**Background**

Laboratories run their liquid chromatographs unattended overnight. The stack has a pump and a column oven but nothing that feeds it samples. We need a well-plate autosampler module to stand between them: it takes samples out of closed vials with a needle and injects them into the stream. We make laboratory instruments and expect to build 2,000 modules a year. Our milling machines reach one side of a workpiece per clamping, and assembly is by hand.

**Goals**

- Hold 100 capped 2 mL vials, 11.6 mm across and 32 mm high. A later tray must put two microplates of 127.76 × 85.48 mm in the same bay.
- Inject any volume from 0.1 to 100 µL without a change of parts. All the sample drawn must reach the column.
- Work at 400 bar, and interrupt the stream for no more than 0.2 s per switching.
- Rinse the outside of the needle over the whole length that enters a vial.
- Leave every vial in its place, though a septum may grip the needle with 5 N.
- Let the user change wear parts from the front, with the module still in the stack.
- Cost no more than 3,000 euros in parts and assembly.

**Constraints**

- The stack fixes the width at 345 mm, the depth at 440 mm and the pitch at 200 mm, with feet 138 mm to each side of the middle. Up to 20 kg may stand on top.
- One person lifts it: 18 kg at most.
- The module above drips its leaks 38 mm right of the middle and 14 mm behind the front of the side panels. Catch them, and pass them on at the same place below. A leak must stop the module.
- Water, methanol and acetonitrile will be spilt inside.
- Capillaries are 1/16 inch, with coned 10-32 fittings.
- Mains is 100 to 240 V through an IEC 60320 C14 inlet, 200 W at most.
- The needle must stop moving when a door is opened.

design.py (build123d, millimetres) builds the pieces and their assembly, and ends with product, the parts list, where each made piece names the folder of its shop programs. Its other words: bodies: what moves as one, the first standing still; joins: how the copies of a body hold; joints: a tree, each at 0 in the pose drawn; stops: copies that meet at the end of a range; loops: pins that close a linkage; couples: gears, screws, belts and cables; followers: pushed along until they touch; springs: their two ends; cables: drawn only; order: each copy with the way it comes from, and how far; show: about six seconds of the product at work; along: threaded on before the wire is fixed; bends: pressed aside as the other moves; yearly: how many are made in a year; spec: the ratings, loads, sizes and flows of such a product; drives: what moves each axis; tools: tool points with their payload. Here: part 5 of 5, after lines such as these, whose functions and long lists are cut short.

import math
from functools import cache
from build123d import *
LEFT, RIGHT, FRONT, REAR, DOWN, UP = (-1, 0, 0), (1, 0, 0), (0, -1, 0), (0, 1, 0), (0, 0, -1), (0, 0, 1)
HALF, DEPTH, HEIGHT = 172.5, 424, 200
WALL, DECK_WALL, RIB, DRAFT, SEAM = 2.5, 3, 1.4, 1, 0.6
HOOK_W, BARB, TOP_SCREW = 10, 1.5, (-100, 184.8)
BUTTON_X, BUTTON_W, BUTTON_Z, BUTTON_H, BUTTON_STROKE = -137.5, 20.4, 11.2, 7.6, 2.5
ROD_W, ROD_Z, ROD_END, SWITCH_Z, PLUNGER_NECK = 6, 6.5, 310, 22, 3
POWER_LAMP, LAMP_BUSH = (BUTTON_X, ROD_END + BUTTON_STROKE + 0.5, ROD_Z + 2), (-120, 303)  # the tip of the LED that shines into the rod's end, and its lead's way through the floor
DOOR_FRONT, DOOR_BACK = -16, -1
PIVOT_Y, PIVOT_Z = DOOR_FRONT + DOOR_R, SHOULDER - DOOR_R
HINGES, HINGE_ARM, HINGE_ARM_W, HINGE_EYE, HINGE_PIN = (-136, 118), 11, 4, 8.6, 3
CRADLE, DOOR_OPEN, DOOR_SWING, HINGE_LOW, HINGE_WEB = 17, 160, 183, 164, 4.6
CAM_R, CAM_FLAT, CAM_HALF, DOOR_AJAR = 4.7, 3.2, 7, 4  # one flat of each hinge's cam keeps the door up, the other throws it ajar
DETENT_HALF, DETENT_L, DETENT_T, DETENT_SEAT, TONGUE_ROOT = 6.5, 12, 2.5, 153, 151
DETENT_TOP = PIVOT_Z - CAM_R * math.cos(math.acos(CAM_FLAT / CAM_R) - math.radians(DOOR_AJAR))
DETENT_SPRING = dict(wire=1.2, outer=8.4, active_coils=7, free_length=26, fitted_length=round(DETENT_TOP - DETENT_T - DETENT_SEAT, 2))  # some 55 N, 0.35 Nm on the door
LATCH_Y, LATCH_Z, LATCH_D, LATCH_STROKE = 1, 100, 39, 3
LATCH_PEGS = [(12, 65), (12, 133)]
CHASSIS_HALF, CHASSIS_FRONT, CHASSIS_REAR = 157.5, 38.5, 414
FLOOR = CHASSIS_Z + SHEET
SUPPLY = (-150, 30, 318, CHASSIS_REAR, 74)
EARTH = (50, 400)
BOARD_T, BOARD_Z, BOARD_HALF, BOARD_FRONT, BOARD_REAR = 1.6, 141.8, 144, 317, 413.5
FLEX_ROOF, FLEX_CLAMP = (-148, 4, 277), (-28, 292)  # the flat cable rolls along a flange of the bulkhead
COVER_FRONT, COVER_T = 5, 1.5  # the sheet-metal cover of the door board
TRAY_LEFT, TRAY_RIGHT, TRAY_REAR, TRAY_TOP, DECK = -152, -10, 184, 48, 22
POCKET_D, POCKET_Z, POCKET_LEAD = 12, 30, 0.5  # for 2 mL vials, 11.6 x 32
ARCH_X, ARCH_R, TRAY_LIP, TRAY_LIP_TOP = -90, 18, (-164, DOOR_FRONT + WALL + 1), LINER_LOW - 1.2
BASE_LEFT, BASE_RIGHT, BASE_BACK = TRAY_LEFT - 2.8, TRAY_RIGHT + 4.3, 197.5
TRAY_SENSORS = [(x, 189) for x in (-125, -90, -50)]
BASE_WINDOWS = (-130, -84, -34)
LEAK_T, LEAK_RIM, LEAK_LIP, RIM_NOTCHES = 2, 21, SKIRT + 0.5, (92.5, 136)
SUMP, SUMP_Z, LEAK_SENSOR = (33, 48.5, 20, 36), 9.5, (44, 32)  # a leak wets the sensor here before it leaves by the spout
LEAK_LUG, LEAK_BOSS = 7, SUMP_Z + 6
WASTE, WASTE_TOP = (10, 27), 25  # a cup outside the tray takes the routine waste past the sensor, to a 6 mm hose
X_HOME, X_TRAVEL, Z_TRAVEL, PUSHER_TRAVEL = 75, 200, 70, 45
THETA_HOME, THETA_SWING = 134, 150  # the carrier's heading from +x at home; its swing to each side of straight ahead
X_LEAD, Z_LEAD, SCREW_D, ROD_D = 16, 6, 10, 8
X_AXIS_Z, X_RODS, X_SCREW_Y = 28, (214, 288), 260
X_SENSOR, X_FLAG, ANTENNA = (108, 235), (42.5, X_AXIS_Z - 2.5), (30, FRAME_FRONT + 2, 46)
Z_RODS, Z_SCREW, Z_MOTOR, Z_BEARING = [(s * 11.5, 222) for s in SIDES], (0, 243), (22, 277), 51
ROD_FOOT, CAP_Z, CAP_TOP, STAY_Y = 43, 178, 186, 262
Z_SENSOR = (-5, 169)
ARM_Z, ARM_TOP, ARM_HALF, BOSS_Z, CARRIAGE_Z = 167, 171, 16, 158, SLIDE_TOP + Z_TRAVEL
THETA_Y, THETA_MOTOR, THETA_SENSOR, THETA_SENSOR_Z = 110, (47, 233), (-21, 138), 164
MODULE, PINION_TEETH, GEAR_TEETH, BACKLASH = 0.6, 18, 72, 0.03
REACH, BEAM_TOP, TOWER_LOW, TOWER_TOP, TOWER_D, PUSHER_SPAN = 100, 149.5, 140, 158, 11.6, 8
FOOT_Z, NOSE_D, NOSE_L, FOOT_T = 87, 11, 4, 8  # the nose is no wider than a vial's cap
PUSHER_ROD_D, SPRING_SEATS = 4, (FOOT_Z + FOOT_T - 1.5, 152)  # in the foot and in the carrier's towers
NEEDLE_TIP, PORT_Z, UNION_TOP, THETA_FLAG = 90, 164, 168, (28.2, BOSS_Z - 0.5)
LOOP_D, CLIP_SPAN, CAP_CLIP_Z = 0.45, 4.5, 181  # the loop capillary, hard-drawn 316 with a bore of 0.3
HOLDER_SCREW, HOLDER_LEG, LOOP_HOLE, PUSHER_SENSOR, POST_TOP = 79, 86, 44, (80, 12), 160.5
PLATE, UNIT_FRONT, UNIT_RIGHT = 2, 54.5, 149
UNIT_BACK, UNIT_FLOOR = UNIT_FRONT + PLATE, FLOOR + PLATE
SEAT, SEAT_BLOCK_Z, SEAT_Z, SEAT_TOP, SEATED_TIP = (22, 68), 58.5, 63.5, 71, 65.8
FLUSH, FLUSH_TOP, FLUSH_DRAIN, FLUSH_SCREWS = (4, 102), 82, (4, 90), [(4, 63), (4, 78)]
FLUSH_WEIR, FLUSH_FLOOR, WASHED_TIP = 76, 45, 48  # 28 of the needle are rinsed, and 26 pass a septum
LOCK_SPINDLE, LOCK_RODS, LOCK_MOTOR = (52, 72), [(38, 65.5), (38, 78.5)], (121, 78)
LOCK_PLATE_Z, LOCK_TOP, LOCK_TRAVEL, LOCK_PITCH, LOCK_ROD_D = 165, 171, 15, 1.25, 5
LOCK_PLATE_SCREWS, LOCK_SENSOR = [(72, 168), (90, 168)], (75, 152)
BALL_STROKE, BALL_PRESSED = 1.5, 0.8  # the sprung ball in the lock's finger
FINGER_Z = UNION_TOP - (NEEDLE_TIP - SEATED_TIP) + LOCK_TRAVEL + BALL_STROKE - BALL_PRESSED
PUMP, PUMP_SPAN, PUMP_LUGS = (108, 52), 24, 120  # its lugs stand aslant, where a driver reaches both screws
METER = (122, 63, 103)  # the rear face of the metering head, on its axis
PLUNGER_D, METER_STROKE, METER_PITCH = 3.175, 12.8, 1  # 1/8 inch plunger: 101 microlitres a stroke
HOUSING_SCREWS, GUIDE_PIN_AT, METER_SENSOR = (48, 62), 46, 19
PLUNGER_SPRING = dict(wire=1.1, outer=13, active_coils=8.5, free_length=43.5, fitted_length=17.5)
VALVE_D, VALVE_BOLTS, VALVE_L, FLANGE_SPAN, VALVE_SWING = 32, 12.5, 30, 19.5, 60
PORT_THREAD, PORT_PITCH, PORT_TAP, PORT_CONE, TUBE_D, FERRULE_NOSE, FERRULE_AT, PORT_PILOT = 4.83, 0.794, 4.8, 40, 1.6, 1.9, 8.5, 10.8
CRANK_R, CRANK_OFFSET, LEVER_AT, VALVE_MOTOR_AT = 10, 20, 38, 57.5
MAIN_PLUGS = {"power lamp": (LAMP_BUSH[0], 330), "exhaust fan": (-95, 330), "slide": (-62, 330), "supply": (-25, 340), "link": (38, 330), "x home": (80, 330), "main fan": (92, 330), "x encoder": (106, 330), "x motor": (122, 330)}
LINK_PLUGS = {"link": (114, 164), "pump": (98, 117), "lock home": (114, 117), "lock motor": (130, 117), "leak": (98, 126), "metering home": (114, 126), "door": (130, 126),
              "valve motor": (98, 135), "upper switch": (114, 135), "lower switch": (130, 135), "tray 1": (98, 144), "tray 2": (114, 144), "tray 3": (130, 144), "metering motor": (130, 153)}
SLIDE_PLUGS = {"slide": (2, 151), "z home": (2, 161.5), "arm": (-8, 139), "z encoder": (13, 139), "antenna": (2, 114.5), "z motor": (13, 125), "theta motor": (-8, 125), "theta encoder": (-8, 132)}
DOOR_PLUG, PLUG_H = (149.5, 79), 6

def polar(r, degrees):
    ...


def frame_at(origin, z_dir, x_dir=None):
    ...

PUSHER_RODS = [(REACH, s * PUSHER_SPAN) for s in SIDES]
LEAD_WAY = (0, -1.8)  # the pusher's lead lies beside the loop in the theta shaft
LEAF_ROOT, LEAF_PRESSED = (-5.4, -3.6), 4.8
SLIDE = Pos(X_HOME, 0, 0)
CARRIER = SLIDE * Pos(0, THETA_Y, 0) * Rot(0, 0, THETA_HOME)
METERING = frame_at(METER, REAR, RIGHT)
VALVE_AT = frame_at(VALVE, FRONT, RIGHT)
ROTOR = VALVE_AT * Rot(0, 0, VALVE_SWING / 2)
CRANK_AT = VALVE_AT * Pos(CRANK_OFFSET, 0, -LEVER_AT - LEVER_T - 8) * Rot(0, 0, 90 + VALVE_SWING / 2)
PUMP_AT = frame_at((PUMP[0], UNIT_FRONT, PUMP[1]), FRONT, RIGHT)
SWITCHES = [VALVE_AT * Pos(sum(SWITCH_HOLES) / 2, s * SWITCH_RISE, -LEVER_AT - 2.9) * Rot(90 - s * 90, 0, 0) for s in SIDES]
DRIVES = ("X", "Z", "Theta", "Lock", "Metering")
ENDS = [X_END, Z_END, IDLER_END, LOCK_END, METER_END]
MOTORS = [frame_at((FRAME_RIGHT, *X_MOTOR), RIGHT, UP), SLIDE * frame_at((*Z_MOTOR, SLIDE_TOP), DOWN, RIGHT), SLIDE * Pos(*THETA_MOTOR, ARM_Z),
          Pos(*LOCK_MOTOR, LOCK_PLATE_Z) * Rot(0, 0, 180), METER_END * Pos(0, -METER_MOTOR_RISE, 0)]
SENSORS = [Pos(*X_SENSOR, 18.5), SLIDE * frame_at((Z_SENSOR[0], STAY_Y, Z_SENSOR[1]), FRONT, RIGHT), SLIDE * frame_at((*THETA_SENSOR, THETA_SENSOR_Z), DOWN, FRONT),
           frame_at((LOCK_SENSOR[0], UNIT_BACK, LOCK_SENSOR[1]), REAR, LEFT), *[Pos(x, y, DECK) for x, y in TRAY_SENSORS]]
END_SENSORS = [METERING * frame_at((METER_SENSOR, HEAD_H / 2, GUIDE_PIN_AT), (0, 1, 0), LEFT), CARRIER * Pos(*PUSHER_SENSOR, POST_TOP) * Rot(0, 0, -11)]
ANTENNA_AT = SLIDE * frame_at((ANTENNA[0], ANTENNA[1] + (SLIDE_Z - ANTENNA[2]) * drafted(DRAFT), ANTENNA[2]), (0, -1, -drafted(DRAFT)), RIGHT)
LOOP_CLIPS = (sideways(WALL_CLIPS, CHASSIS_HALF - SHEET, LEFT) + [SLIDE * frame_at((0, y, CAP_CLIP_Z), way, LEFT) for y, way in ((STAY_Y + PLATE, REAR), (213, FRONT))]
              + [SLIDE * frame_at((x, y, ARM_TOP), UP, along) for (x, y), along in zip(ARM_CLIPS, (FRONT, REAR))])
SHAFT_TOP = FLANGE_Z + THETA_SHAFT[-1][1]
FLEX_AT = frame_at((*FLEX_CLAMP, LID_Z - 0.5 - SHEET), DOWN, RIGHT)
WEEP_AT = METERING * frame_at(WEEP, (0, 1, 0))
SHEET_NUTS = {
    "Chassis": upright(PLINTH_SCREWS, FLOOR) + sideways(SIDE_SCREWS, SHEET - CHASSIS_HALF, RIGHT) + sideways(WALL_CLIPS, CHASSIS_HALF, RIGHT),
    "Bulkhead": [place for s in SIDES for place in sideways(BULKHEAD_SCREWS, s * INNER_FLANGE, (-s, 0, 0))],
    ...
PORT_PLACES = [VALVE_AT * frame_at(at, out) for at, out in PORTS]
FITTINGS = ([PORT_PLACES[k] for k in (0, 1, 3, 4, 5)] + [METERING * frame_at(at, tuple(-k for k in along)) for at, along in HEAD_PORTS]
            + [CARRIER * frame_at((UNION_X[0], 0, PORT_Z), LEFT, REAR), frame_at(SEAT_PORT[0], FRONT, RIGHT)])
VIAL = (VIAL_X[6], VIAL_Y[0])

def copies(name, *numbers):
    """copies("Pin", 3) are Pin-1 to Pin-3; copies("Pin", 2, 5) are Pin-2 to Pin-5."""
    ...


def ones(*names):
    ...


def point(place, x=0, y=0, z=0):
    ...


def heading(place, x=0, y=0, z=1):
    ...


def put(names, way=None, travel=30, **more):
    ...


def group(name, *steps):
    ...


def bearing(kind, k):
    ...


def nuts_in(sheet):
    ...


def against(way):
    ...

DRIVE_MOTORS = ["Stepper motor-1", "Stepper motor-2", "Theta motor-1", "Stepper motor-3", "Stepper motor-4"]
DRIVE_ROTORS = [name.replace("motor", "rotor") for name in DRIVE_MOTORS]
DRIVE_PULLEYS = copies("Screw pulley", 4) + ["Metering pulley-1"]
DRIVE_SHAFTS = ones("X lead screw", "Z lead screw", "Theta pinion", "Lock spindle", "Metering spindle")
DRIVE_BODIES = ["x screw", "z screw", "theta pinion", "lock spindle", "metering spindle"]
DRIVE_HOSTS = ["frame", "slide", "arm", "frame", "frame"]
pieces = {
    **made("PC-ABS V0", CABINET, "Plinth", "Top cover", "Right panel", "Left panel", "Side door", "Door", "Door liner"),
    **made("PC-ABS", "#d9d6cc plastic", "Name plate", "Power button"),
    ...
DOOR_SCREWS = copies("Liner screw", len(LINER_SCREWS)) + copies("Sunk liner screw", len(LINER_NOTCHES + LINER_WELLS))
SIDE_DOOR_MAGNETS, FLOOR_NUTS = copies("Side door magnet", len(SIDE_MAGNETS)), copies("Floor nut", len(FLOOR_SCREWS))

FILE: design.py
bodies = {
    "frame": ["Plinth-1"],
    "power button": ones("Power rod", "Power button", "Mains switch plunger"),
    "latch": ["Latch-1"],
    "door": ones("Door", "Door window", "Door liner", "Door magnet") + DOOR_SCREWS + copies("Detent spring", 2),
    "left detent": ["Detent-1"],
    "right detent": ["Detent-2"],
    "side door": ones("Side door", "Side window") + SIDE_DOOR_MAGNETS,
    "tray": ones("Tray", "Tray tag", "Vial"),
    "slide": (ones("X slide", "Tag antenna", "X lead nut", "Column cap", "Column stay", "Slide board", "Z belt", "X slider", "Reflector") + copies("X bush", 2) + copies("Z rod", 2) + copies("Z rod screw", 2) + copies("Lead nut screw", 2)
              + copies("Stay foot screw", 2) + copies("Stay cap screw", 2) + copies("Slide board standoff", 4) + copies("Slide board screw", 4) + copies("Z motor screw", 4) + copies("Retainer screw", 3, 4)
              + copies("Bearing outer ring", 3, 4) + ["Stepper motor-2", "Encoder-2", "Retainer-2", "Sensor-2", "Sensor screw-2", "Clip screw-3", "Long clip screw-1"] + copies("Loop clip", 3, 4) + nuts_in("Column stay")),
    "arm": (ones("Z arm", "Z lead nut", "Theta motor", "Theta belt") + copies("Z bush", 4) + copies("Lead nut screw", 3, 4) + copies("Theta motor screw", 4) + copies("Bearing outer ring", 5, 6)
            + copies("Theta bearing outer ring", 2) + ["Encoder-3", "Sensor-3", "Sensor screw-3", "Reflector-2"] + copies("Loop clip", 5, 6) + copies("Clip screw", 4, 5)),
    "carrier": (ones("Needle carrier", "Theta shaft", "Theta nut", "Theta gear", "Needle holder", "Needle holder screw", "Needle union", "Needle", "Loop bush") + copies("Carrier screw", 3)
                + copies("Theta bearing inner ring", 2) + copies("Theta spacer", 2) + ["End sensor-2", "Sensor tapping screw-4", "Fitting-8", "Reflector-3"]),
    "pusher": ["Pusher foot-1"] + copies("Pusher rod", 2) + copies("Pusher clip", 2) + copies("Pusher spring", 2),
    "lock arm": ones("Lock arm", "Ball plunger", "Ball plunger nut"),
    "lock ball": ["Plunger ball-1"],
    "metering nut": ones("Metering nut", "Guide pin"),
    "plunger": ["Plunger-1"],
    "valve crank": ones("Valve crank", "Crank pin", "Crank screw", "Valve motor rotor"),
    "valve rotor": ones("Valve shaft", "Rotor seal", "Valve lever", "Lever pin") + copies("Rotor pin", 2),
    "pump rotor": ["Wash pump rotor-1"],
    "lower leaf": ["End switch leaf-1"],
    "upper leaf": ["End switch leaf-2"],
}
INNER_RINGS = [copies("Bearing inner ring", 1, 2), copies("Bearing inner ring", 3, 4), copies("Bearing inner ring", 5, 6), ["Bearing inner ring-7"], copies("Metering bearing inner ring", 2)]
for k, name in enumerate(DRIVES):
    bodies[DRIVE_BODIES[k]] = [DRIVE_SHAFTS[k], DRIVE_PULLEYS[k], f"Pulley nut-{k + 1}"] + INNER_RINGS[k]
    bodies[f"{name.lower()} motor"] = [DRIVE_ROTORS[k], f"Motor pulley-{k + 1}"] + [f"Code wheel-{k + 1}"] * (k < 3)
bodies["theta pinion"] += ["Pinion spacer-1"]


def joined(how, host, *guests):
    return [[guest, host, how] for some in guests for guest in ([some] if isinstance(some, str) else some)]


joins = (
    joined("glue", "Plinth-1", copies("Foot", 4), "Power lamp-1") + joined("glue", "Top cover-1", "Name plate-1", "Status light pipe-1") + joined("glue", "Side door-1", SIDE_DOOR_MAGNETS) + joined("glue", "Door liner-1", "Door magnet-1")
    + [[f"Encoder-{k + 1}", DRIVE_MOTORS[k], "glue"] for k in range(3)] + joined("glue", "X slide-1", "Tag antenna-1", "Reflector-1") + joined("glue", "Z arm-1", "Reflector-2")
    + joined("glue", "Needle carrier-1", "Reflector-3") + joined("glue", "Bulkhead-1", "Flat cable clamp-1")
    + joined("glue", "Power rod-1", "Power button-1")
    + joined("snap", "Power rod-1", "Mains switch plunger-1") + joined("snap", "Side door-1", "Side window-1")
    + joined("weld", "Needle union-1", "Needle-1", "Needle holder-1")
    + joined("solder", "Main board-1", "Thermostat socket-1", copies("Serial socket", 2))
    + joined("rests", "Plinth-1", "Leak tray-1") + joined("rests", "Leak roof-1", "Funnel-1") + joined("rests", "Leak tray-1", "Leak tube-1")
    + joined("clamp", "Bulkhead-1", "Edge strip-1") + joined("press", "Lower foam-1", "Main fan-1", "Exhaust fan-1")
    + [[nut, f"{sheet}-1", "press"] for sheet in SHEET_NUTS for nut in nuts_in(sheet)] + joined("press", "Chassis-1", FLOOR_NUTS, copies("Pilot pin", 4), "Cable bush-2") + joined("press", "Tray-1", "Tray tag-1")
    + [[f"Hinge pin-{k}", f"Hinge-{k}", "press"] for k in (1, 2)]
    + joined("press", "Sensor cover-1", copies("Door board standoff", 2)) + joined("press", "Column stay-1", copies("Slide board standoff", 4))
    + joined("press", "Sampling frame-1", copies("Connector board standoff", 4)) + joined("press", "Valve bracket-1", copies("Switch standoff", 4))
    + [[f"Motor pulley-{k + 1}", DRIVE_ROTORS[k], "press"] for k in range(5)] + [[f"Code wheel-{k + 1}", DRIVE_ROTORS[k], "press"] for k in range(3)]
    + [[ring, DRIVE_SHAFTS[k], "press"] for k in range(5) for ring in INNER_RINGS[k]]
    + joined("press", "Transport frame-1", copies("Bearing outer ring", 1, 2), "Cable bush-1") + joined("press", "X slide-1", copies("X bush", 2), "X slider-1", copies("Z rod", 2), "Bearing outer ring-3")
    + joined("press", "Column cap-1", "Bearing outer ring-4") + joined("press", "Z arm-1", copies("Z bush", 4), copies("Bearing outer ring", 5, 6), copies("Theta bearing outer ring", 2))
    + joined("press", "Theta shaft-1", copies("Theta bearing inner ring", 2), "Loop bush-1") + joined("glue", "Pusher foot-1", copies("Pusher rod", 2))
    + joined("press", "Lock plate-1", "Bearing outer ring-7") + joined("press", "Seat block-1", copies("Lock rod", 2))
    + joined("press", "Metering housing-1", copies("Metering bearing outer ring", 2)) + joined("press", "Metering nut-1", "Guide pin-1") + joined("press", "Metering head-1", "Plunger seal-1")
    + joined("press", "Valve shaft-1", "Lever pin-1", copies("Rotor pin", 2)) + joined("press", "Stator head-1", copies("Stator pin", 2))
    + joined("press", "Stator ring-1", "Isolation seal-1") + joined("press", "Valve crank-1", "Crank pin-1")
)


def joint(name, kind, on, moves, at, axis, span=None, **more):
    return {"name": name, "type": kind, "on": on, "moves": moves, "at": list(at), "axis": list(axis), **({"range": span} if span else {}), **more}


THETA_AHEAD = 270 - THETA_HOME
CRANK_SWING, DETENTS, LEAVES = 180 + VALVE_SWING, ("left detent", "right detent"), ("lower leaf", "upper leaf")
# x, z and theta each have their whole range only while the controller moves the other two to suit: the cabinet is narrower than the arm's sweep.
joints = [
    joint("x", "slide", "frame", "slide", (X_HOME, X_RODS[0], X_AXIS_Z), RIGHT, [-X_TRAVEL, 0]),
    joint("z", "slide", "slide", "arm", (X_HOME, Z_RODS[0][1], ARM_Z), UP, [-Z_TRAVEL, 0]),
    joint("theta", "hinge", "arm", "carrier", (X_HOME, THETA_Y, ARM_Z), UP, [THETA_AHEAD - THETA_SWING, THETA_AHEAD + THETA_SWING]),
    joint("pusher", "slide", "carrier", "pusher", point(CARRIER, REACH, 0, TOWER_TOP), UP, [0, PUSHER_TRAVEL], after={"z": -18}),
    joint("lock", "slide", "frame", "lock arm", (*LOCK_SPINDLE, FINGER_Z), UP, [-LOCK_TRAVEL, 0]),
    joint("lock ball", "slide", "lock arm", "lock ball", (*SEAT, FINGER_Z), UP, [0, BALL_STROKE], holds_by="load"),
    joint("metering", "slide", "frame", "metering nut", point(METERING, z=GUIDE_PIN_AT), REAR, [0, METER_STROKE]),
    joint("plunger", "slide", "frame", "plunger", METER, REAR, [0, METER_STROKE]),
    joint("valve crank", "hinge", "frame", "valve crank", point(CRANK_AT), FRONT, [-CRANK_SWING, 0]),
    joint("valve", "hinge", "frame", "valve rotor", point(VALVE_AT, z=-20), FRONT, [-VALVE_SWING, 0]),
    joint("wash pump", "hinge", "frame", "pump rotor", point(PUMP_AT), FRONT),
    joint("latch", "slide", "frame", "latch", (HALF - WALL, LATCH_PEGS[0][0], LATCH_Z), LEFT, [0, LATCH_STROKE]),
    joint("door", "hinge", "frame", "door", (0, PIVOT_Y, PIVOT_Z), LEFT, [0, DOOR_SWING], after={"latch": LATCH_STROKE}, holds_by=["Detent-1", "Hinge-1"]),
    joint("tray", "slide", "frame", "tray", (ARCH_X, 90, DECK), FRONT, [0, TRAY_REAR], after={"latch": LATCH_STROKE, "door": DOOR_OPEN}, comes_out=True, holds_by=["Tray spring-1", "Tray-1"]),
    joint("side door", "slide", "frame", "side door", (-HALF, 190, 110), LEFT, [0, 40], after={"latch": LATCH_STROKE, "door": DOOR_OPEN}, comes_out=True, holds_by=["Side door magnet-1", "Chassis-1"]),
    joint("power", "slide", "frame", "power button", (BUTTON_X, 150, ROD_Z + 2), REAR, [0, BUTTON_STROKE], holds_by="hand"),
]
for name, x in zip(DETENTS, HINGES):
    joints += [joint(name, "slide", "door", name, (x, PIVOT_Y, DETENT_TOP), UP, [round(PIVOT_Z - r - DETENT_TOP, 2) for r in (CAM_R, CAM_FLAT)])]
for name, place, drawn in zip(LEAVES, SWITCHES, (LEAF_PRESSED, 0)):  # each leaf is sprung inside its switch
    joints += [joint(name, "hinge", "frame", name, point(place, *LEAF_ROOT), heading(place), [-drawn, LEAF_PRESSED + 1 - drawn])]
for k, name in enumerate(DRIVES):
    joints += [joint(DRIVE_BODIES[k], "hinge", DRIVE_HOSTS[k], DRIVE_BODIES[k], point(ENDS[k]), heading(ENDS[k])),
               joint(f"{name.lower()} motor", "hinge", DRIVE_HOSTS[k], f"{name.lower()} motor", point(MOTORS[k]), heading(MOTORS[k]))]

couples = [
    {"follows": "x screw", "drive": "x", "ratio": -360 / X_LEAD, "between": ["X lead screw-1", "X lead nut-1"], "unit": True},
    {"follows": "z screw", "drive": "z", "ratio": 360 / Z_LEAD, "between": ["Z lead screw-1", "Z lead nut-1"], "unit": True},
    {"follows": "theta pinion", "drive": "theta", "ratio": -GEAR_TEETH / PINION_TEETH, "between": ["Theta pinion-1", "Theta gear-1"]},
    {"follows": "lock spindle", "drive": "lock", "ratio": -360 / LOCK_PITCH, "between": ["Lock spindle-1", "Lock arm-1"]},
    {"follows": "metering spindle", "drive": "metering", "ratio": -360 / METER_PITCH, "between": ["Metering spindle-1", "Metering nut-1"]},
] + [{"follows": f"{name.lower()} motor", "drive": DRIVE_BODIES[k], "between": [f"Motor pulley-{k + 1}", DRIVE_PULLEYS[k]], "belt": f"{name} belt-1"} for k, name in enumerate(DRIVES)]

# Ratings: the motor's torque at speed (0.12 Nm; theta 0.07, valve 0.5) and at rest, through belt (0.95) and screw (X 0.7, Z 0.5, the fine threads 0.25) or gears (0.9).
drives = [
    {"joint": "x", "by": [DRIVE_MOTORS[0], DRIVE_ROTORS[0]], "rated": 60, "peak": 140, "speed": 150},
    {"joint": "z", "by": [DRIVE_MOTORS[1], DRIVE_ROTORS[1]], "rated": 115, "peak": 270, "speed": 60},
    {"joint": "theta", "by": [DRIVE_MOTORS[2], DRIVE_ROTORS[2]], "rated": 0.48, "peak": 0.88, "speed": 180},
    {"joint": "lock", "by": [DRIVE_MOTORS[3], DRIVE_ROTORS[3]], "rated": 280, "peak": 660, "speed": 12},
    {"joint": "metering", "by": [DRIVE_MOTORS[4], DRIVE_ROTORS[4]], "rated": 530, "peak": 1250, "speed": 2.1},
    {"joint": "valve crank", "by": ["Valve motor-1", "Valve motor rotor-1"], "rated": 0.5, "peak": 0.65, "speed": 1800},
    {"joint": "wash pump", "by": ["Wash pump-1", "Wash pump rotor-1"], "rated": 0.05, "peak": 0.08, "speed": 600},
]


def fit_motor(k):
    """A motor with its pulley (and encoder) on, as a group."""
    way = heading(MOTORS[k])
    steps = [put([DRIVE_MOTORS[k], DRIVE_ROTORS[k]]), put(f"Motor pulley-{k + 1}", way)] + [put(f"{part}-{k + 1}", against(way)) for part in ("Code wheel", "Encoder") if k < 3]
    name = f"{DRIVES[k]} motor"
    return [group(name, *steps), put(f"@{name}", against(way), 25), put(copies(f"{name} screw", 4), way, 15)]


def fit_pulley(k):
    way, n = heading(ENDS[k]), {0: 1, 1: 2, 3: 3}.get(k)
    retainer = [put(f"Retainer-{n}", way), put(copies("Retainer screw", 2 * n - 1, 2 * n), way, 15)] if n else []
    return retainer + [put(DRIVE_PULLEYS[k], way), put(f"Pulley nut-{k + 1}", way, 10), put(f"{DRIVES[k]} belt-1", in_place="wound")]


def fit_sensor(k):
    screw = f"Sensor screw-{k}" if k < 5 else f"Sensor tapping screw-{k - 4}"
    return [put(name, heading(SENSORS[k - 1]), 14) for name in (f"Sensor-{k}", screw)]


def fit_clip(k):
    screw = "Long clip screw-1" if k == 3 else f"Clip screw-{k - (k > 3)}"
    return [put(name, heading(LOOP_CLIPS[k - 1]), 12) for name in (f"Loop clip-{k}", screw)]


def with_nuts(sheet):
    """A sheet-metal piece, and its nuts pressed in."""
    return [put(f"{sheet}-1")] + [put(nut, heading(place), 4) for nut, place in zip(nuts_in(sheet), SHEET_NUTS[sheet])]


def fit_fitting(k):
    return put(f"Fitting-{k}", heading(FITTINGS[k - 1]), PORT_PILOT + 1)


ALONG_BEAM = heading(CARRIER, 1, 0, 0)
order = [
    group("carrier",
          put("Needle carrier-1"), put("Reflector-3", UP), put("End sensor-2", UP), put("Sensor tapping screw-4", UP), put(copies("Pusher spring", 2), DOWN, 70),
          group("pusher", put("Pusher foot-1"), put(copies("Pusher rod", 2), UP)), put("@pusher", DOWN, 80), put(copies("Pusher clip", 2), ALONG_BEAM, 10),
          group("needle", put("Needle union-1"), put("Needle-1", DOWN), put("Needle holder-1", DOWN, 80)), put("@needle", UP, 80), put("Needle holder screw-1", UP), fit_fitting(8)),
    group("arm",
          put("Z arm-1"), put(copies("Z bush", 2), DOWN), put(copies("Z bush", 3, 4), UP), *fit_sensor(3), put("Reflector-2", REAR), *fit_clip(5), *fit_clip(6),
          put(bearing("Theta bearing", 1), DOWN), put("Theta shaft-1", DOWN), put("Theta spacer-1", UP), put(bearing("Theta bearing", 2), UP), put("Theta spacer-2", UP), put("Theta nut-1", UP), put("Loop bush-1", UP),
          put(bearing("Bearing", 6), DOWN), put("Theta pinion-1", DOWN, 45), put("Pinion spacer-1", UP), put(bearing("Bearing", 5), UP), put("Theta gear-1", DOWN),
          *fit_motor(2), *fit_pulley(2), put("@carrier", DOWN), put(copies("Carrier screw", 3), DOWN), put(ones("Z lead screw", "Z lead nut"), UP, 140), put(copies("Lead nut screw", 3, 4), UP)),
    group("slide",
          put("X slide-1"), put("Tag antenna-1", FRONT), put("Reflector-1", DOWN), put(ones("X bush", "X slider"), LEFT), put("X bush-2", RIGHT), put(copies("Z rod", 2), UP), *fit_motor(1),
          put("@arm", UP, 160), put(bearing("Bearing", 3), DOWN), *fit_pulley(1),
          put("Column cap-1", UP), put(bearing("Bearing", 4), UP), put(copies("Z rod screw", 2), FRONT, 10),
          group("stay", *with_nuts("Column stay"), put(copies("Slide board standoff", 4), FRONT), *fit_sensor(2)), put("@stay", LEFT, 60), put(copies("Stay foot screw", 2), UP, 15), put(copies("Stay cap screw", 2), REAR),
          *fit_clip(3), *fit_clip(4), put("Slide board-1", REAR), put(copies("Slide board screw", 4), REAR), put(ones("X lead screw", "X lead nut"), RIGHT, 300), put(copies("Lead nut screw", 2), RIGHT)),
    group("transport",
          put("Transport frame-1"), put("Cable bush-1", RIGHT), *fit_sensor(1), put("@slide", path=[[-25, 0, 0], [0, 0, 60]]), put(copies("X rod", 2), RIGHT, 300), put(copies("X rod screw", 2), UP, 20),
          put(bearing("Bearing", 1), RIGHT), put(bearing("Bearing", 2), LEFT), put("X motor plate-1", RIGHT), put(copies("X plate screw", 2), RIGHT), *fit_motor(0), *fit_pulley(0)),
    group("valve",
          put("Valve body-1"), put("Disc springs-1", FRONT), put("Thrust bearing-1", FRONT), put("Valve shaft-1", FRONT, 45), put(copies("Rotor pin", 2), FRONT), put("Pressure screw-1", REAR),
          put("Valve lever-1", REAR), put("Lever pin-1", heading(ROTOR, 0, 1, 0)), group("ring", put("Stator ring-1"), put("Isolation seal-1", REAR)), put("@ring", FRONT), put("Rotor seal-1", FRONT),
          group("stator", put("Stator head-1"), put(copies("Stator pin", 2), REAR), put(ones("Stator gasket", "Stator face"), REAR)), put("@stator", FRONT), put(copies("Stator screw", 3), FRONT)),
    group("valve unit",
          *with_nuts("Valve bracket"), put(copies("Switch standoff", 4), FRONT), put(ones("Valve motor", "Valve motor rotor"), REAR), put(copies("Valve motor screw", 4), FRONT, 8),
          group("crank", put("Valve crank-1"), put("Crank pin-1", FRONT)), put("@crank", path=[[0, -6.7, 0], [60, 0, 0]]), put("Crank screw-1", heading(CRANK_AT, -1, 0, 0), 14),
          put("@valve", path=[[0, -5.5, 0], [0, 0, 60]]), put(copies("Valve flange screw", 2), FRONT, 50)),
    group("lock",
          put("Seat block-1"), put("Flush port-1", UP), put(copies("Flush port screw", 2), UP), put(copies("Lock rod", 2), UP), put(copies("Lock clip", 2), LEFT, 12),
          put("Seat union-1", UP), put("Seat screw-1", UP), put("Needle seat-1", UP), put("Seat body-1", UP), fit_fitting(9),
          put("Lock arm-1", UP, 40), put(ones("Ball plunger", "Plunger ball"), UP), put("Ball plunger nut-1", UP), put("Lock plate-1", UP),
          put("Lock spindle-1", UP, 60), put(bearing("Bearing", 7), UP), *fit_motor(3), *fit_pulley(3)),

    group("metering drive",
          put("Metering housing-1"), put("Metering nut-1", FRONT, 40), put("Guide pin-1", DOWN), put("Metering spindle-1", REAR, 50), put(bearing("Metering bearing", 1), REAR, 35), put(bearing("Metering bearing", 2), REAR),
          put("Metering motor plate-1", REAR), put(copies("Metering plate screw", 4), REAR), *fit_motor(4), *fit_pulley(4), put("End sensor-1", DOWN), put("Sensor screw-5", DOWN),
          group("metering head", put("Metering head-1"), put("Plunger seal-1", REAR), put("Support ring-1", REAR), put("Metering adapter-1", REAR), put(copies("Head screw", 2), FRONT),
                put("Plunger spring-1", REAR, 40), put("Plunger-1", REAR, 60), fit_fitting(7), put("Drain nipple-1", DOWN)),
          put("@metering head", FRONT), put(copies("Long head screw", 2), FRONT, 60)),
    group("sampling unit",
          *with_nuts("Sampling frame"), put(copies("Connector board standoff", 4), DOWN), put("Connector board-1", UP), put(copies("Connector board screw", 4), UP), *fit_sensor(4),
          put(ones("Wash pump", "Wash pump rotor"), FRONT, 50), put(copies("Wash pump screw", 2), FRONT), put("@valve unit", path=[[0, 0, 1], [-90, 0, 0]]), put(copies("Valve bracket screw", 2), UP, 15),
          put(["End switch-1", "End switch leaf-1"], LEFT), put(["End switch-2", "End switch leaf-2"], LEFT), put(copies("Switch screw", 4), REAR, 14),
          put("@lock", path=[[0, 0, 3.5], [0, 8, 0], [0, 0, 140]]), put(copies("Lock frame screw", 4), FRONT), put(copies("Lock tie screw", 2), RIGHT), put("@metering drive", REAR, 170), put(copies("Housing screw", 2), RIGHT),
          *[fit_fitting(k) for k in range(1, 7)], put("Port plug-1", heading(PORT_PLACES[2]), PORT_PILOT)),
    group("door board", *with_nuts("Sensor cover"), put(copies("Door board standoff", 2), FRONT), put("Door board-1", path=[[0, 3, 0], [0, 0, -130]]), put(copies("Door board screw", 2), REAR)),
    group("main board", put("Main board-1"), put(["Thermostat socket-1"] + copies("Serial socket", 2), UP)),
    group("chassis", *with_nuts("Chassis"), put(FLOOR_NUTS + copies("Pilot pin", 4) + ["Cable bush-2"], DOWN, 8), *fit_clip(1), *fit_clip(2)),
    group("bulkhead", *with_nuts("Bulkhead"), put("Edge strip-1", path=[[0, 0, 5], [0, -10, 0]]), put("Flat cable clamp-1", DOWN)), group("rear panel", *with_nuts("Rear panel")),
    group("roof", *with_nuts("Top plate"), put("Leak roof-1", DOWN), put(copies("Leak roof screw", 2), UP), put("Funnel-1", UP)),
    group("door",
          put("Door-1"), put("Door window-1", REAR), put(copies("Detent", 2), REAR), put(copies("Detent spring", 2), REAR),
          group("left hinge", put("Hinge-1"), put("Hinge pin-1", LEFT, 45)), group("right hinge", put("Hinge-2"), put("Hinge pin-2", RIGHT, 45)),
          group("liner", put("Door liner-1"), put("Door magnet-1", REAR), put(["@left hinge", "@right hinge"], FRONT, turn={"at": [0, PIVOT_Y, PIVOT_Z], "axis": list(RIGHT), "angle": DOOR_OPEN})),
          put("@liner", REAR), put(DOOR_SCREWS, REAR, 20)),
    group("right side", put("Right panel-1"), put("Latch-1", LEFT), put("Latch spring-1", LEFT)),
    group("side door", put("Side door-1"), put("Side window-1", LEFT), put(SIDE_DOOR_MAGNETS, RIGHT)),
    group("top", put("Top cover-1"), put("Name plate-1", FRONT), put("Status light pipe-1", path=[[0, 4, 0], [0, 0, -60]])),
    put("Plinth-1"), put(copies("Foot", 4), DOWN), put("Power rod-1", UP), put("Power button-1", FRONT), put("Power lamp-1", UP), put("@chassis", UP), put(copies("Plinth screw", 4), DOWN),
    put(ones("Power supply", "Mains switch plunger"), UP, 180), put("Earth lug-1", UP), put("Earth screw-1", UP), put("Leak tray-1", UP, 190), put("Leak sensor-1", UP), put("Leak sensor screw-1", UP),
    put("Tray base-1", UP, 180), put(copies("Tray base screw", 4), UP), *[step for k in (5, 6, 7) for step in fit_sensor(k)], put("Tray spring-1", UP), put("Tray spring screw-1", UP),
    put("@sampling unit", UP, 180), put(copies("Sampling unit screw", 3), UP, 180), put("@transport", UP, 180), put(copies("Transport screw", 4), UP, 180),
    put("@bulkhead", UP, 180), put(copies("Bulkhead screw", 2), LEFT), put(copies("Bulkhead screw", 3, 4), RIGHT),
    put("@door board", path=[[-0.5, 0, 0], [0, -50, 0]]), put(copies("Sensor cover screw", 2), RIGHT),
    put("Lower foam-1", UP, 180), put(ones("Main fan", "Exhaust fan"), UP, 100), put("@main board", UP, 60), put("@rear panel", REAR), put(copies("Rear panel screw", 2), LEFT), put(copies("Rear panel screw", 3, 4), RIGHT),
    put(copies("Supply screw", 2) + copies("Screw lock", 6), REAR), put(ones("Slot cover", "Inlet guard"), REAR), put(copies("Slot screw", 3), REAR), put("Upper foam-1", UP, 60),
    put("Leak tube-1", UP, 170), put("@roof", UP), put(copies("Top plate screw", 3), LEFT), put(copies("Top plate screw", 4, 6), RIGHT),
    put("@right side", path=[[0, 0, 5.5], [30, 0, 0]]), put("Left panel-1", path=[[0, 0, 5.5], [-30, 0, 0]]), put(copies("Left panel screw", 2), LEFT),
    group("tray", put("Tray-1"), put("Tray tag-1", REAR), put("Vial-1", UP)), put("@tray", FRONT, 200), put("@side door", LEFT),
    put("@door", FRONT, 40, aside={"Latch-1": [-LATCH_STROKE, 0, 0]}), put(copies("Hinge screw", 4), UP), put("@top", path=[[0, -BARB - 0.3, 0], [0, 0, 60]]),
    put("Top cover screw-1", REAR),
]


def arm_pose(x, y, side):
    """The values of x and theta that bring the needle over a place, with the carrier pointing left (-1) or right (1)."""
    reach = side * math.sqrt(REACH ** 2 - (y - THETA_Y) ** 2)
    return {"x": round(x - reach - X_HOME, 2), "theta": round(math.degrees(math.atan2(y - THETA_Y, reach)) % 360 - THETA_HOME, 2)}


OVER_VIAL, OVER_FLUSH, OVER_SEAT = arm_pose(*VIAL, -1), arm_pose(*FLUSH, 1), arm_pose(*SEAT, 1)
ON_CAP, IN_VIAL, SEATED = POCKET_Z + 32 - FOOT_Z, POCKET_Z + 5 - NEEDLE_TIP, SEATED_TIP - NEEDLE_TIP
ON_POSTS, IN_WASH = FLUSH_TOP - FOOT_Z, WASHED_TIP - NEEDLE_TIP
show = [
    {"move": {"latch": LATCH_STROKE}, "seconds": 0.2}, {"move": {"door": DOOR_OPEN}, "seconds": 0.7},
    {"move": {"x": OVER_VIAL["x"], "latch": 0}, "seconds": 0.6}, {"move": {"theta": OVER_VIAL["theta"]}, "seconds": 0.6},
    {"move": {"z": ON_CAP}, "seconds": 0.4}, {"move": {"z": IN_VIAL, "pusher": ON_CAP - IN_VIAL}, "seconds": 0.5},
    {"move": {"valve crank": -CRANK_SWING}, "seconds": 0.2}, {"move": {"metering": METER_STROKE}, "seconds": 0.6},
    {"move": {"z": ON_CAP, "pusher": 0}, "seconds": 0.5}, {"move": {"z": 0}, "seconds": 0.4},
    {"move": {"x": OVER_FLUSH["x"]}, "seconds": 0.6}, {"move": {"theta": OVER_FLUSH["theta"]}, "seconds": 0.7},
    {"move": {"z": ON_POSTS}, "seconds": 0.1}, {"move": {"z": IN_WASH, "pusher": ON_POSTS - IN_WASH}, "seconds": 0.6}, {"move": {"wash pump": 240}, "seconds": 0.4},
    {"move": {"z": ON_POSTS, "pusher": 0}, "seconds": 0.6}, {"move": {"z": 0}, "seconds": 0.1},
    {"move": {"theta": OVER_SEAT["theta"]}, "seconds": 0.2}, {"move": {"z": -12}, "seconds": 0.2}, {"move": {"x": OVER_SEAT["x"]}, "seconds": 0.2},
    {"move": {"z": SEAT_TOP - FOOT_Z}, "seconds": 0.15}, {"move": {"z": SEATED, "pusher": SEAT_TOP - FOOT_Z - SEATED}, "seconds": 0.15},
    {"move": {"lock": BALL_PRESSED - LOCK_TRAVEL}, "seconds": 0.4}, {"move": {"lock": -LOCK_TRAVEL, "lock ball": BALL_PRESSED}, "seconds": 0.1}, {"move": {"valve crank": 0}, "seconds": 0.2},
]


def run(body, d, *corners):
    """A cable's way on one body: straight from corner to corner, and round each with a radius of four diameters where there is room."""
    places = [Vector(c) for c in corners]
    legs = [b - a for a, b in zip(places, places[1:])]
    ways = [leg.normalized() for leg in legs]
    cuts = [0] + [max(4 * d, 6) * math.tan(math.radians(a.get_angle(b)) / 2) for a, b in zip(ways, ways[1:])] + [0]
    room = [min(1, (leg.length - 0.2) / (a + b + 1e-9)) for leg, a, b in zip(legs, cuts, cuts[1:])]
    cuts = [cut * min(room[max(k - 1, 0):k + 1]) for k, cut in enumerate(cuts)]
    stations = [(p, way) for k, way in enumerate(ways) for p in (places[k] + way * cuts[k], places[k + 1] - way * cuts[k + 1])]
    return [[body, [round(v, 2) for v in p], [round(v, 3) for v in way]] for p, way in stations]


def turns(body, place, r, first, last, rise):
    """A coil about the z axis of a place, from one angle to another."""
    way = 1 if last > first else -1
    return [[body, point(place, *polar(r, a), rise * (a - first) / (last - first)), heading(place, *polar(way, a + 90), 0)] for a in range(first, last + way, 45 * way)]


def cable(d, finish, *stretches):
    """Each stretch is a body and the corners on it, or the turns of a coil; between two stretches the cable hangs free."""
    return {"d": d, "finish": finish, "through": [station for some in stretches for station in (some if isinstance(some, list) else run(some[0], d, *some[1:]))]}


def onto_main(name, *before):
    """Through the bulkhead's window and down into a socket of the main board."""
    x, y = MAIN_PLUGS[name]
    return (*before, (x, y, OVER_MAIN), (x, y, BOARD_Z + BOARD_T + PLUG_H))


def onto_link(name, z, *before):
    x, y = LINK_PLUGS[name]
    return (*before, (x, y, z), (x, y, FLOOR + 8 + BOARD_T + PLUG_H))


def onto_slide(name, y, *before):
    x, z = SLIDE_PLUGS[name]
    return (*before, (X_HOME + x, y, z), (X_HOME + x, STAY_Y + 8 + BOARD_T + PLUG_H, z))


def out_of(k, length):
    """The end of a fitting, and a point ahead of it."""
    return point(FITTINGS[k - 1], z=8), point(FITTINGS[k - 1], z=8 + length)


OVER_MAIN, CHANNEL, CHASE, GUTTER = 165, 303, 312.5, 152.5
LEAD, RIBBON, FLEX, CAPILLARY, BLUE, CLEAR = "black rubber", "grey plastic", "#b9741c plastic", "stainless steel", "#a9c8f0 plastic", "#dcdcde plastic"
FLEX_Z, TRAY_LEADS, WASH_COIL, WASH_COIL_R = point(FLEX_AT, z=1.6)[2], BASE_BACK + 1.1, (52, 27, 80), 27
through_clip = lambda k, *xs: [point(LOOP_CLIPS[k - 1], x, -CLIP_SPAN, 1.5) for x in xs]

# The loop has a coil for each axis, clipped at both ends and wound as drawn, so that no axis bends it at a clip. It is 4 m long and holds 280 microlitres
#   X: 32 turns of 20 along x, from the right wall to the column; it stretches like a spring, by 200: 0.23 % of shear
#   Z: 5 turns of 30, upright between column cap and arm; it stretches by 70: 0.25 % of shear
#   theta: 9 turns of 27 round the nut, from the arm to the plug in the shaft; it winds up by 286 degrees: 0.15 % of bending
# The most is 190 N/mm2 of shear and 310 of bending, where the hard-drawn tube yields at 450 and 800.
X_COIL, X_COIL_R, X_COIL_TURNS, X_COIL_L = frame_at((151, *through_clip(3, 0)[0][1:]), LEFT, REAR), 10, 32, 45
Z_COIL, Z_COIL_R, Z_COIL_TURNS = SLIDE * Pos(-1, 193.5, CAP_CLIP_Z + CLIP_SPAN - 0.5), 15, 5
THETA_COIL, THETA_COIL_R, THETA_COIL_TURNS = SLIDE * Pos(0, THETA_Y, ARM_TOP + 1.5), 13.5, 9
X_COIL_MIDDLE, Z_COIL_DROP, OVER_CAP, OVER_SHAFT = 90 - 180 * X_COIL_TURNS, 12.5, CAP_TOP + 0.8, SHAFT_TOP + 3.5

# Rails: 24 V, 8 A from the supply, fused at 5 A on the main board; from it 5 V, 2 A (step-down) for encoders and sensors, and 3.3 V, 0.3 A for the controller.
# Seven TMC2226 on the main board (2 A each) drive the steppers. A gate takes the enable from X, Z, theta and lock as soon as either door's Hall switch opens, whatever the controller does;
# the controller disables all seven on a leak (an NTC heated through 150 ohms, read against one for the room). There is no stop button and no brake.
# It sets the current of X, Z, theta and lock by PWM: a quarter while the arm feels for its home sensors or lowers the needle (68 N at most), and whenever the lock moves (70 N for the ball's 49); the encoders stop a stalled axis.
# The lock is homed first, upward, and its sensor answers 1 before the stop; the arm moves only while that sensor shows the lock open.
# Leads that would harm each other have unlike plugs: JST PH with 3 ways for a sensor, 4 for a motor, 5 for an encoder and 6 for the arm's two sensors; JST XH for the fans.
#   Status lamps, green, yellow and red (3.3 V, 4 to 8 mA):                  on the main board, under the light pipe
#   Power lamp (5 V, 10 mA):                                                 a lead to the main board
#   X motor (1 A), X encoder, X home, both fans (24 V, 0.1 A):               a lead each to the main board
#   Z motor (1 A), theta motor (0.8 A), their encoders and home sensors,
#   the pusher's sensor, the tag antenna:                                    leads to the slide board, then the 20-way flat cable
#   lock and metering motors (1 A) and home sensors, valve motor (1.7 A) and
#   end switches, wash pump (0.4 A), leak sensor, tray sensors, door board:  leads to the connector board, then the 30-way ribbon
cables = [
    cable(3, "#7fa82a plastic", ("frame", (SUPPLY[1], EARTH[1], FLOOR + 2), (EARTH[0] - 14, EARTH[1], FLOOR + 2))),  # protective earth, from the supply to the chassis
    cable(3.6, "red rubber", ("frame", *onto_main("supply", (-25, 327, SUPPLY[4]), (-25, 327, 95), (-25, CHASE, 125), (-25, CHASE, OVER_MAIN)))),
    cable(2, LEAD, ("frame", *onto_main("main fan", (92, 324.5, 118), (92, CHASE, 118), (92, CHASE, OVER_MAIN)))),
    cable(2, LEAD, ("frame", *onto_main("exhaust fan", (-95, 332.5, 118), (-95, CHASE, 118), (-95, CHASE, OVER_MAIN)))),
    cable(1.2, LEAD, ("frame", *onto_main("power lamp", (BUTTON_X, POWER_LAMP[1] + 5.3, POWER_LAMP[2]), (BUTTON_X, 326, POWER_LAMP[2]), (LAMP_BUSH[0], 326, 6.8), (*LAMP_BUSH, 6.8), (*LAMP_BUSH, 28),
                                          (LAMP_BUSH[0], 305.3, 40), (LAMP_BUSH[0], 305.3, OVER_MAIN)))),
    cable(3, LEAD, ("frame", *onto_main("x motor", (106.5, 315.5, 58.5), (106.5, CHANNEL, 58.5), (106.5, CHANNEL, 80), (122, CHANNEL, 120), (122, CHANNEL, OVER_MAIN)))),
    cable(2.5, LEAD, ("frame", *onto_main("x encoder", (95, 315.5, 53), (95, CHANNEL, 53), (95, CHANNEL, 85), (106, CHANNEL, 120), (106, CHANNEL, OVER_MAIN)))),
    cable(1.6, LEAD, ("frame", *onto_main("x home", (122, X_SENSOR[1], 21), (154, X_SENSOR[1], 21), (154, CHANNEL, 21), (154, CHANNEL, 130), (140, CHANNEL - 2.5, 140), (80, CHANNEL - 2.5, 140), (80, CHANNEL, OVER_MAIN)))),
    # the flat cable leaves its clamp to the left, and turns back to the slide in a rolling loop of 35 across
    cable(1.2, FLEX, ("frame", *onto_main("slide", (FLEX_CLAMP[0] - 8, FLEX_CLAMP[1], FLEX_Z), (-8, FLEX_CLAMP[1], FLEX_Z), (-8, 305.5, FLEX_Z), (-8, 305.5, OVER_MAIN), (-8, 314, OVER_MAIN))[::-1]),
          ("slide", *onto_slide("slide", FLEX_CLAMP[1], (X_HOME - 9, FLEX_CLAMP[1], SLIDE_PLUGS["slide"][1])))),
    cable(1.2, RIBBON, ("frame", *onto_link("link", 66, *onto_main("link", (GUTTER, 200, 66), (GUTTER, 290, 66), (GUTTER, 305.5, 82), (GUTTER, 305.5, 144), (38, 305.5, 144), (38, 305.5, OVER_MAIN))[::-1], (140, 185, 66)))),
    # on the slide, and from the arm to the slide
    cable(2.5, LEAD, ("slide", *onto_slide("z motor", 290, (120.5, 277, 90), (120.5, 277, 104), (112, 290, 125)))),
    cable(2, LEAD, ("slide", *onto_slide("z encoder", 287, (114, 277, 103), (114, 277, 139), (105, 287, 139)))),
    cable(1.6, LEAD, ("slide", *onto_slide("z home", 285, (X_HOME + Z_SENSOR[0] + 14, 259.7, Z_SENSOR[1]), (93, 259.7, Z_SENSOR[1]), (105, 259.7, 155), (105, 285, 155)))),
    cable(1.2, LEAD, ("slide", *onto_slide("antenna", 284, point(ANTENNA_AT, 0, 5.5, 1.6), point(ANTENNA_AT, 0, 16, 3), (X_HOME + ANTENNA[0], 240, 58.3), (127, 250, 58.3), (127, 284, 70), (127, 284, 108), (100, 284, 110)))),
    cable(2.5, LEAD, ("arm", (145.5, 241, 152.5), (145.5, 256, 152.5)), ("slide", *onto_slide("theta motor", 296, (128, 296, 116), (85, 296, 116)))),
    cable(2, LEAD, ("arm", (139.5, 241, 141), (139.5, 256, 141)), ("slide", *onto_slide("theta encoder", 293, (126, 293, 108), (120, 293, 108), (95, 293, 132)))),
    cable(1, FLEX, ("arm", (54, 142, 161.7), (54, 150, 161.7), (50, 200, 164.7), (48, 245, 164.7)), ("slide", *onto_slide("arm", 284, (48, 270, 125), (48, 284, 130), (55, 284, 139)))),
    cable(1, FLEX, ("carrier", point(END_SENSORS[1], -4, 0, 2), point(END_SENSORS[1], -12, 0, 2), point(CARRIER, 54, LEAD_WAY[1], 153), point(CARRIER, LOOP_HOLE, LEAD_WAY[1], 153), point(CARRIER, LOOP_HOLE, LEAD_WAY[1], 143),
                    point(CARRIER, *LEAD_WAY, 143), point(CARRIER, *LEAD_WAY, OVER_SHAFT)),
          ("arm", (X_HOME - 3, THETA_Y + 5, OVER_SHAFT + 3.5), (58, 124, OVER_SHAFT + 3.5), (52, 160, 176), (51, 200, 168), (49.5, 245, 167)),
          ("slide", *onto_slide("arm", 286, (50, 270, 126), (50, 286, 131), (57, 286, 139)))),
    # to the connector board
    cable(2.5, LEAD, ("frame", *onto_link("lock motor", 58, (96.7, 78, 132), (96.7, 78, 75), (100, 102, 75), (122, 108, 58)))),
    cable(2.5, LEAD, ("frame", *onto_link("metering motor", 50, (146.3, 120, 146), (146.3, 170, 146), (143, 170, 110), (143, 170, 50)))),
    cable(2.5, LEAD, ("frame", *onto_link("valve motor", 64.5, (68, 166, 64.5), (82, 166, 64.5)))),
    cable(2, LEAD, ("frame", *onto_link("pump", 52, (PUMP[0], UNIT_FRONT + 40, 45), (PUMP[0], 104, 45)))),
    cable(1.6, LEAD, ("frame", *onto_link("lock home", 70, (LOCK_SENSOR[0] + 4, 59, LOCK_SENSOR[1]), (90, 60, LOCK_SENSOR[1]), (90, 62, 76), (90, 95, 70)))),
    cable(1.6, LEAD, ("frame", *onto_link("metering home", 62, (141, 113, 83), (141, 128, 83), (131, 132, 62)))),
    cable(1.2, LEAD, ("frame", *onto_link("upper switch", 70, (20.7, 95, 57.3), (20.7, 95, 61), (33, 100, 61), (33, 122, 70), (90, 122, 70)))),
    cable(1.2, LEAD, ("frame", *onto_link("lower switch", 40, (20.7, 95, 24.7), (20.7, 95, 20.5), (28, 112, 17), (28, 158, 17), (82.6, 158, 17), (82.6, 156, 40), (122, 140, 40)))),
    cable(1.6, LEAD, ("frame", *onto_link("leak", 44, (*LEAK_SENSOR, LEAK_BOSS + 3), (*LEAK_SENSOR, 24), (51, 46, 23.5), (52, 60, 23.5), (74, 68, 23.5), (87, 80, 28), (87, 112, 44)))),
    cable(1.6, LEAD, ("frame", *onto_link("door", 46, (DOOR_PLUG[0], COVER_FRONT + 8 + BOARD_T + PLUG_H, DOOR_PLUG[1]), (DOOR_PLUG[0], 40, DOOR_PLUG[1]), (GUTTER, 52, 50), (143.5, 56, 36), (143.5, 100, 36), (140, 116, 46)))),
    *[cable(1.2, LEAD, ("frame", *onto_link(f"tray {k + 1}", 36 + 2 * k, (x + 14, y, 24.5), (x + 19, y, 24.5), (x + 19, y + 1, 44), (window + 4, y + 1, 56), (window + 4, TRAY_LEADS, 56), (window + 4, TRAY_LEADS, 24 + 2 * k),
                                            (2 * k - 1, TRAY_LEADS, 24 + 2 * k), (2 * k - 1, TRAY_LEADS, UNIT_FLOOR + 0.7), (2 * k - 1, 174 + 2 * k, UNIT_FLOOR + 0.7), (26, 174 + 2 * k, UNIT_FLOOR + 0.7),
                                            (44, 178, 32 + 2 * k), (88, 178, 36 + 2 * k))))
      for k, ((x, y), window) in enumerate(zip(TRAY_SENSORS, BASE_WINDOWS))],
    # liquid: from the pump module to port 1; port 2 to the head; the loop from the head to the needle; seat to port 5; port 6 to the column; port 4 to waste
    cable(0.8, CAPILLARY, ("frame", *out_of(1, 9), (72, 48, 95), (72, 48, 150), (76, 30, 168))),
    cable(0.8, CAPILLARY, ("frame", *out_of(2, 9), (80, 30, 50), (88, 30, 74.3), (112, 35, 74), *out_of(7, 7)[::-1])),
    cable(LOOP_D, CAPILLARY, ("frame", *out_of(6, 40.5), (CHASSIS_HALF - 2.5, 45.5, 166.5), *through_clip(2, 4)),
          turns("frame", X_COIL, X_COIL_R, 90, X_COIL_MIDDLE, X_COIL_L / 2), turns("slide", X_COIL * Pos(0, 0, X_COIL_L / 2), X_COIL_R, X_COIL_MIDDLE, 2 * X_COIL_MIDDLE - 90, X_COIL_L / 2)[1:],
          ("slide", point(X_COIL, 5, 2, X_COIL_L + 1), point(X_COIL, z=X_COIL_L + 3), *through_clip(3, 9), (X_HOME - 9, STAY_Y + 6, OVER_CAP), (X_HOME - 9, 250, OVER_CAP), (X_HOME + 16, 224, OVER_CAP),
           (X_HOME + 16, 211.5, OVER_CAP), *through_clip(4, -5, 3.5)),
          turns("slide", Z_COIL, Z_COIL_R, 180, 180 + 180 * Z_COIL_TURNS, -Z_COIL_DROP / 2), turns("arm", Z_COIL * Pos(0, 0, -Z_COIL_DROP / 2), Z_COIL_R, 180 + 180 * Z_COIL_TURNS, 180 + 360 * Z_COIL_TURNS, -Z_COIL_DROP / 2)[1:],
          ("arm", *through_clip(5, -4), *through_clip(6, -4)), turns("arm", THETA_COIL, THETA_COIL_R, 180, 180 + 360 * THETA_COIL_TURNS, THETA_COIL_TURNS),
          ("arm", (X_HOME - 11, THETA_Y - 6, OVER_SHAFT - 1), (X_HOME - 5, THETA_Y - 7, OVER_SHAFT), (X_HOME - 1.5, THETA_Y - 2.5, OVER_SHAFT)),
          ("carrier", point(CARRIER, 0, 0, SHAFT_TOP + 1.5), point(CARRIER, 0, 0, 143), point(CARRIER, LOOP_HOLE, 1.2, 143), point(CARRIER, LOOP_HOLE, 1.2, PORT_Z), *out_of(8, 8)[::-1])),
    cable(1.6, BLUE, ("frame", *out_of(9, 5), (26, 44, 88), (24, 24, 55), *out_of(4, 12)[::-1])),
    cable(1.6, "#2f8f6a plastic", ("frame", *out_of(5, 10), (25, 22, 30), (45, 24, 25), (62, 28, 28))),
    cable(1.6, CLEAR, ("frame", *out_of(3, 7), (22, WASTE[1], 31), (WASTE[0] + 2.6, WASTE[1], 31), (WASTE[0] + 2.6, WASTE[1], LEAK_LIP + 0.5))),
    # the drain of the plunger seal; wash solvent from its coil to the pump, on to the flush port, and from there downhill all the way to the waste cup
    cable(3, CLEAR, ("frame", point(WEEP_AT, z=8.5), point(WEEP_AT, z=21), (138, 62, 66), (138, 42, 60), (138, 42, LEAK_RIM))),
    cable(1.6, BLUE, ("frame", point(PUMP_AT, -26, 9, 11), (74, 43.5, 61), (66, 30, 56)), turns("frame", frame_at(WASH_COIL, FRONT, RIGHT), WASH_COIL_R, 270, -630, 4.3), ("frame", (84, 21, 100), (108, 21, 92))),
    cable(1.2, "#f0f0ea plastic", turns("frame", Pos(WASH_COIL) * Pos(-WASH_COIL_R, -2.15, -0.6), 3.6, 0, 405, 1.4)),  # the tie round the coil
    cable(1.6, CLEAR, ("frame", point(PUMP_AT, -26, -9, 11), (72, 43.5, 43), (68, 36, 23), (50, 37.5, 21.5), (20, 48, 21), (8, 60, 24), (*FLUSH, 25), (*FLUSH, FLUSH_FLOOR - 8))),
    cable(5, CLEAR, ("frame", (*FLUSH_DRAIN, SEAT_Z - 6), (*FLUSH_DRAIN, 42), *[(WASTE[0] - 1.4, WASTE[1], z) for z in (39, WASTE_TOP - 1, LEAK_LIP + 0.5)])),
]

product = {
    "name": "Well-plate sampler G1367A",
    "yearly": 2000,
    "pieces": pieces,
    "bodies": bodies,
    "joins": joins,
    "joints": joints,
    "stops": [
        {"joint": "x", "at": 0, "between": ["X bush-2", "Transport frame-1"]}, {"joint": "x", "at": -X_TRAVEL, "between": ["X bush-1", "Transport frame-1"]},
        {"joint": "z", "at": 0, "between": ["Z bush-3", "Column cap-1"]}, {"joint": "z", "at": -Z_TRAVEL, "between": ["Z bush-1", "X slide-1"]},
        {"joint": "pusher", "at": 0, "between": ["Pusher clip-1", "Needle carrier-1"]}, {"joint": "pusher", "at": PUSHER_TRAVEL, "between": ["Pusher foot-1", "Needle carrier-1"]},
        {"joint": "metering", "at": 0, "between": ["Guide pin-1", "Metering housing-1"]}, {"joint": "metering", "at": METER_STROKE, "between": ["Guide pin-1", "Metering housing-1"]},
        {"joint": "latch", "at": 0, "between": ["Latch-1", "Right panel-1"]}, {"joint": "latch", "at": LATCH_STROKE, "between": ["Latch-1", "Chassis-1"]},
        {"joint": "power", "at": 0, "between": ["Mains switch plunger-1", "Power supply-1"]}, {"joint": "power", "at": BUTTON_STROKE, "between": ["Power button-1", "Plinth-1"]},
        {"joint": "lock", "at": 0, "between": ["Lock arm-1", "Lock spindle-1"]}, {"joint": "lock", "at": -LOCK_TRAVEL, "between": ["Lock arm-1", "Lock clip-1"]},
        {"joint": "door", "at": DOOR_SWING, "between": ["Door-1", "Top cover-1"]}, {"joint": "tray", "at": 0, "between": ["Tray-1", "Tray base-1"]},
    ],
    "loops": [{"between": ["valve rotor", "valve crank"], "type": "slot", "at": point(CRANK_AT, CRANK_R, 0, 10), "axis": list(FRONT), "along": heading(ROTOR, 1, 0, 0)}],
    "couples": couples,
    "followers": [{"joint": "plunger", "between": ["Plunger-1", "Metering nut-1"], "toward": 1}]
    + [{"joint": name, "between": [f"Detent-{k}", f"Hinge-{k}"], "toward": 1} for k, name in enumerate(DETENTS, 1)]
    + [{"joint": name, "between": [f"End switch leaf-{k}", "Valve lever-1"], "toward": -1} for k, name in enumerate(LEAVES, 1)],
    "bends": [["Tray spring-1", "Tray-1"]],
    "springs": [{"copy": "Latch spring-1", "from": ["frame", [CHASSIS_HALF, LATCH_Y + 10, LATCH_Z]], "to": ["latch", [HALF - WALL, LATCH_Y + 10, LATCH_Z]]},
                {"copy": "Plunger spring-1", "from": ["frame", point(METERING, z=5.5)], "to": ["plunger", point(METERING, z=5.5 + PLUNGER_SPRING["fitted_length"])]}]
    + [{"copy": f"Pusher spring-{k + 1}", "from": ["pusher", point(CARRIER, x, y, SPRING_SEATS[0])], "to": ["carrier", point(CARRIER, x, y, SPRING_SEATS[1])]}
       for k, (x, y) in enumerate(PUSHER_RODS)]
    + [{"copy": f"Detent spring-{k + 1}", "from": ["door", [x, PIVOT_Y, DETENT_SEAT]], "to": [DETENTS[k], [x, PIVOT_Y, DETENT_SEAT + DETENT_SPRING["fitted_length"]]]} for k, x in enumerate(HINGES)],
    "drives": drives,
    "tools": [{"on": "Needle-1", "at": point(CARRIER, REACH, 0, NEEDLE_TIP), "payload_kg": 0.1}],
    "cables": cables,
    "order": order,
    "show": show,
    "spec": {"size": [2 * HALF, DEPTH - DOOR_FRONT, HEIGHT], "grams": 15500, "volts": 230, "watts": 200,
             "loads": [{"in": "Metering head-1", "bar": 400}]},
}
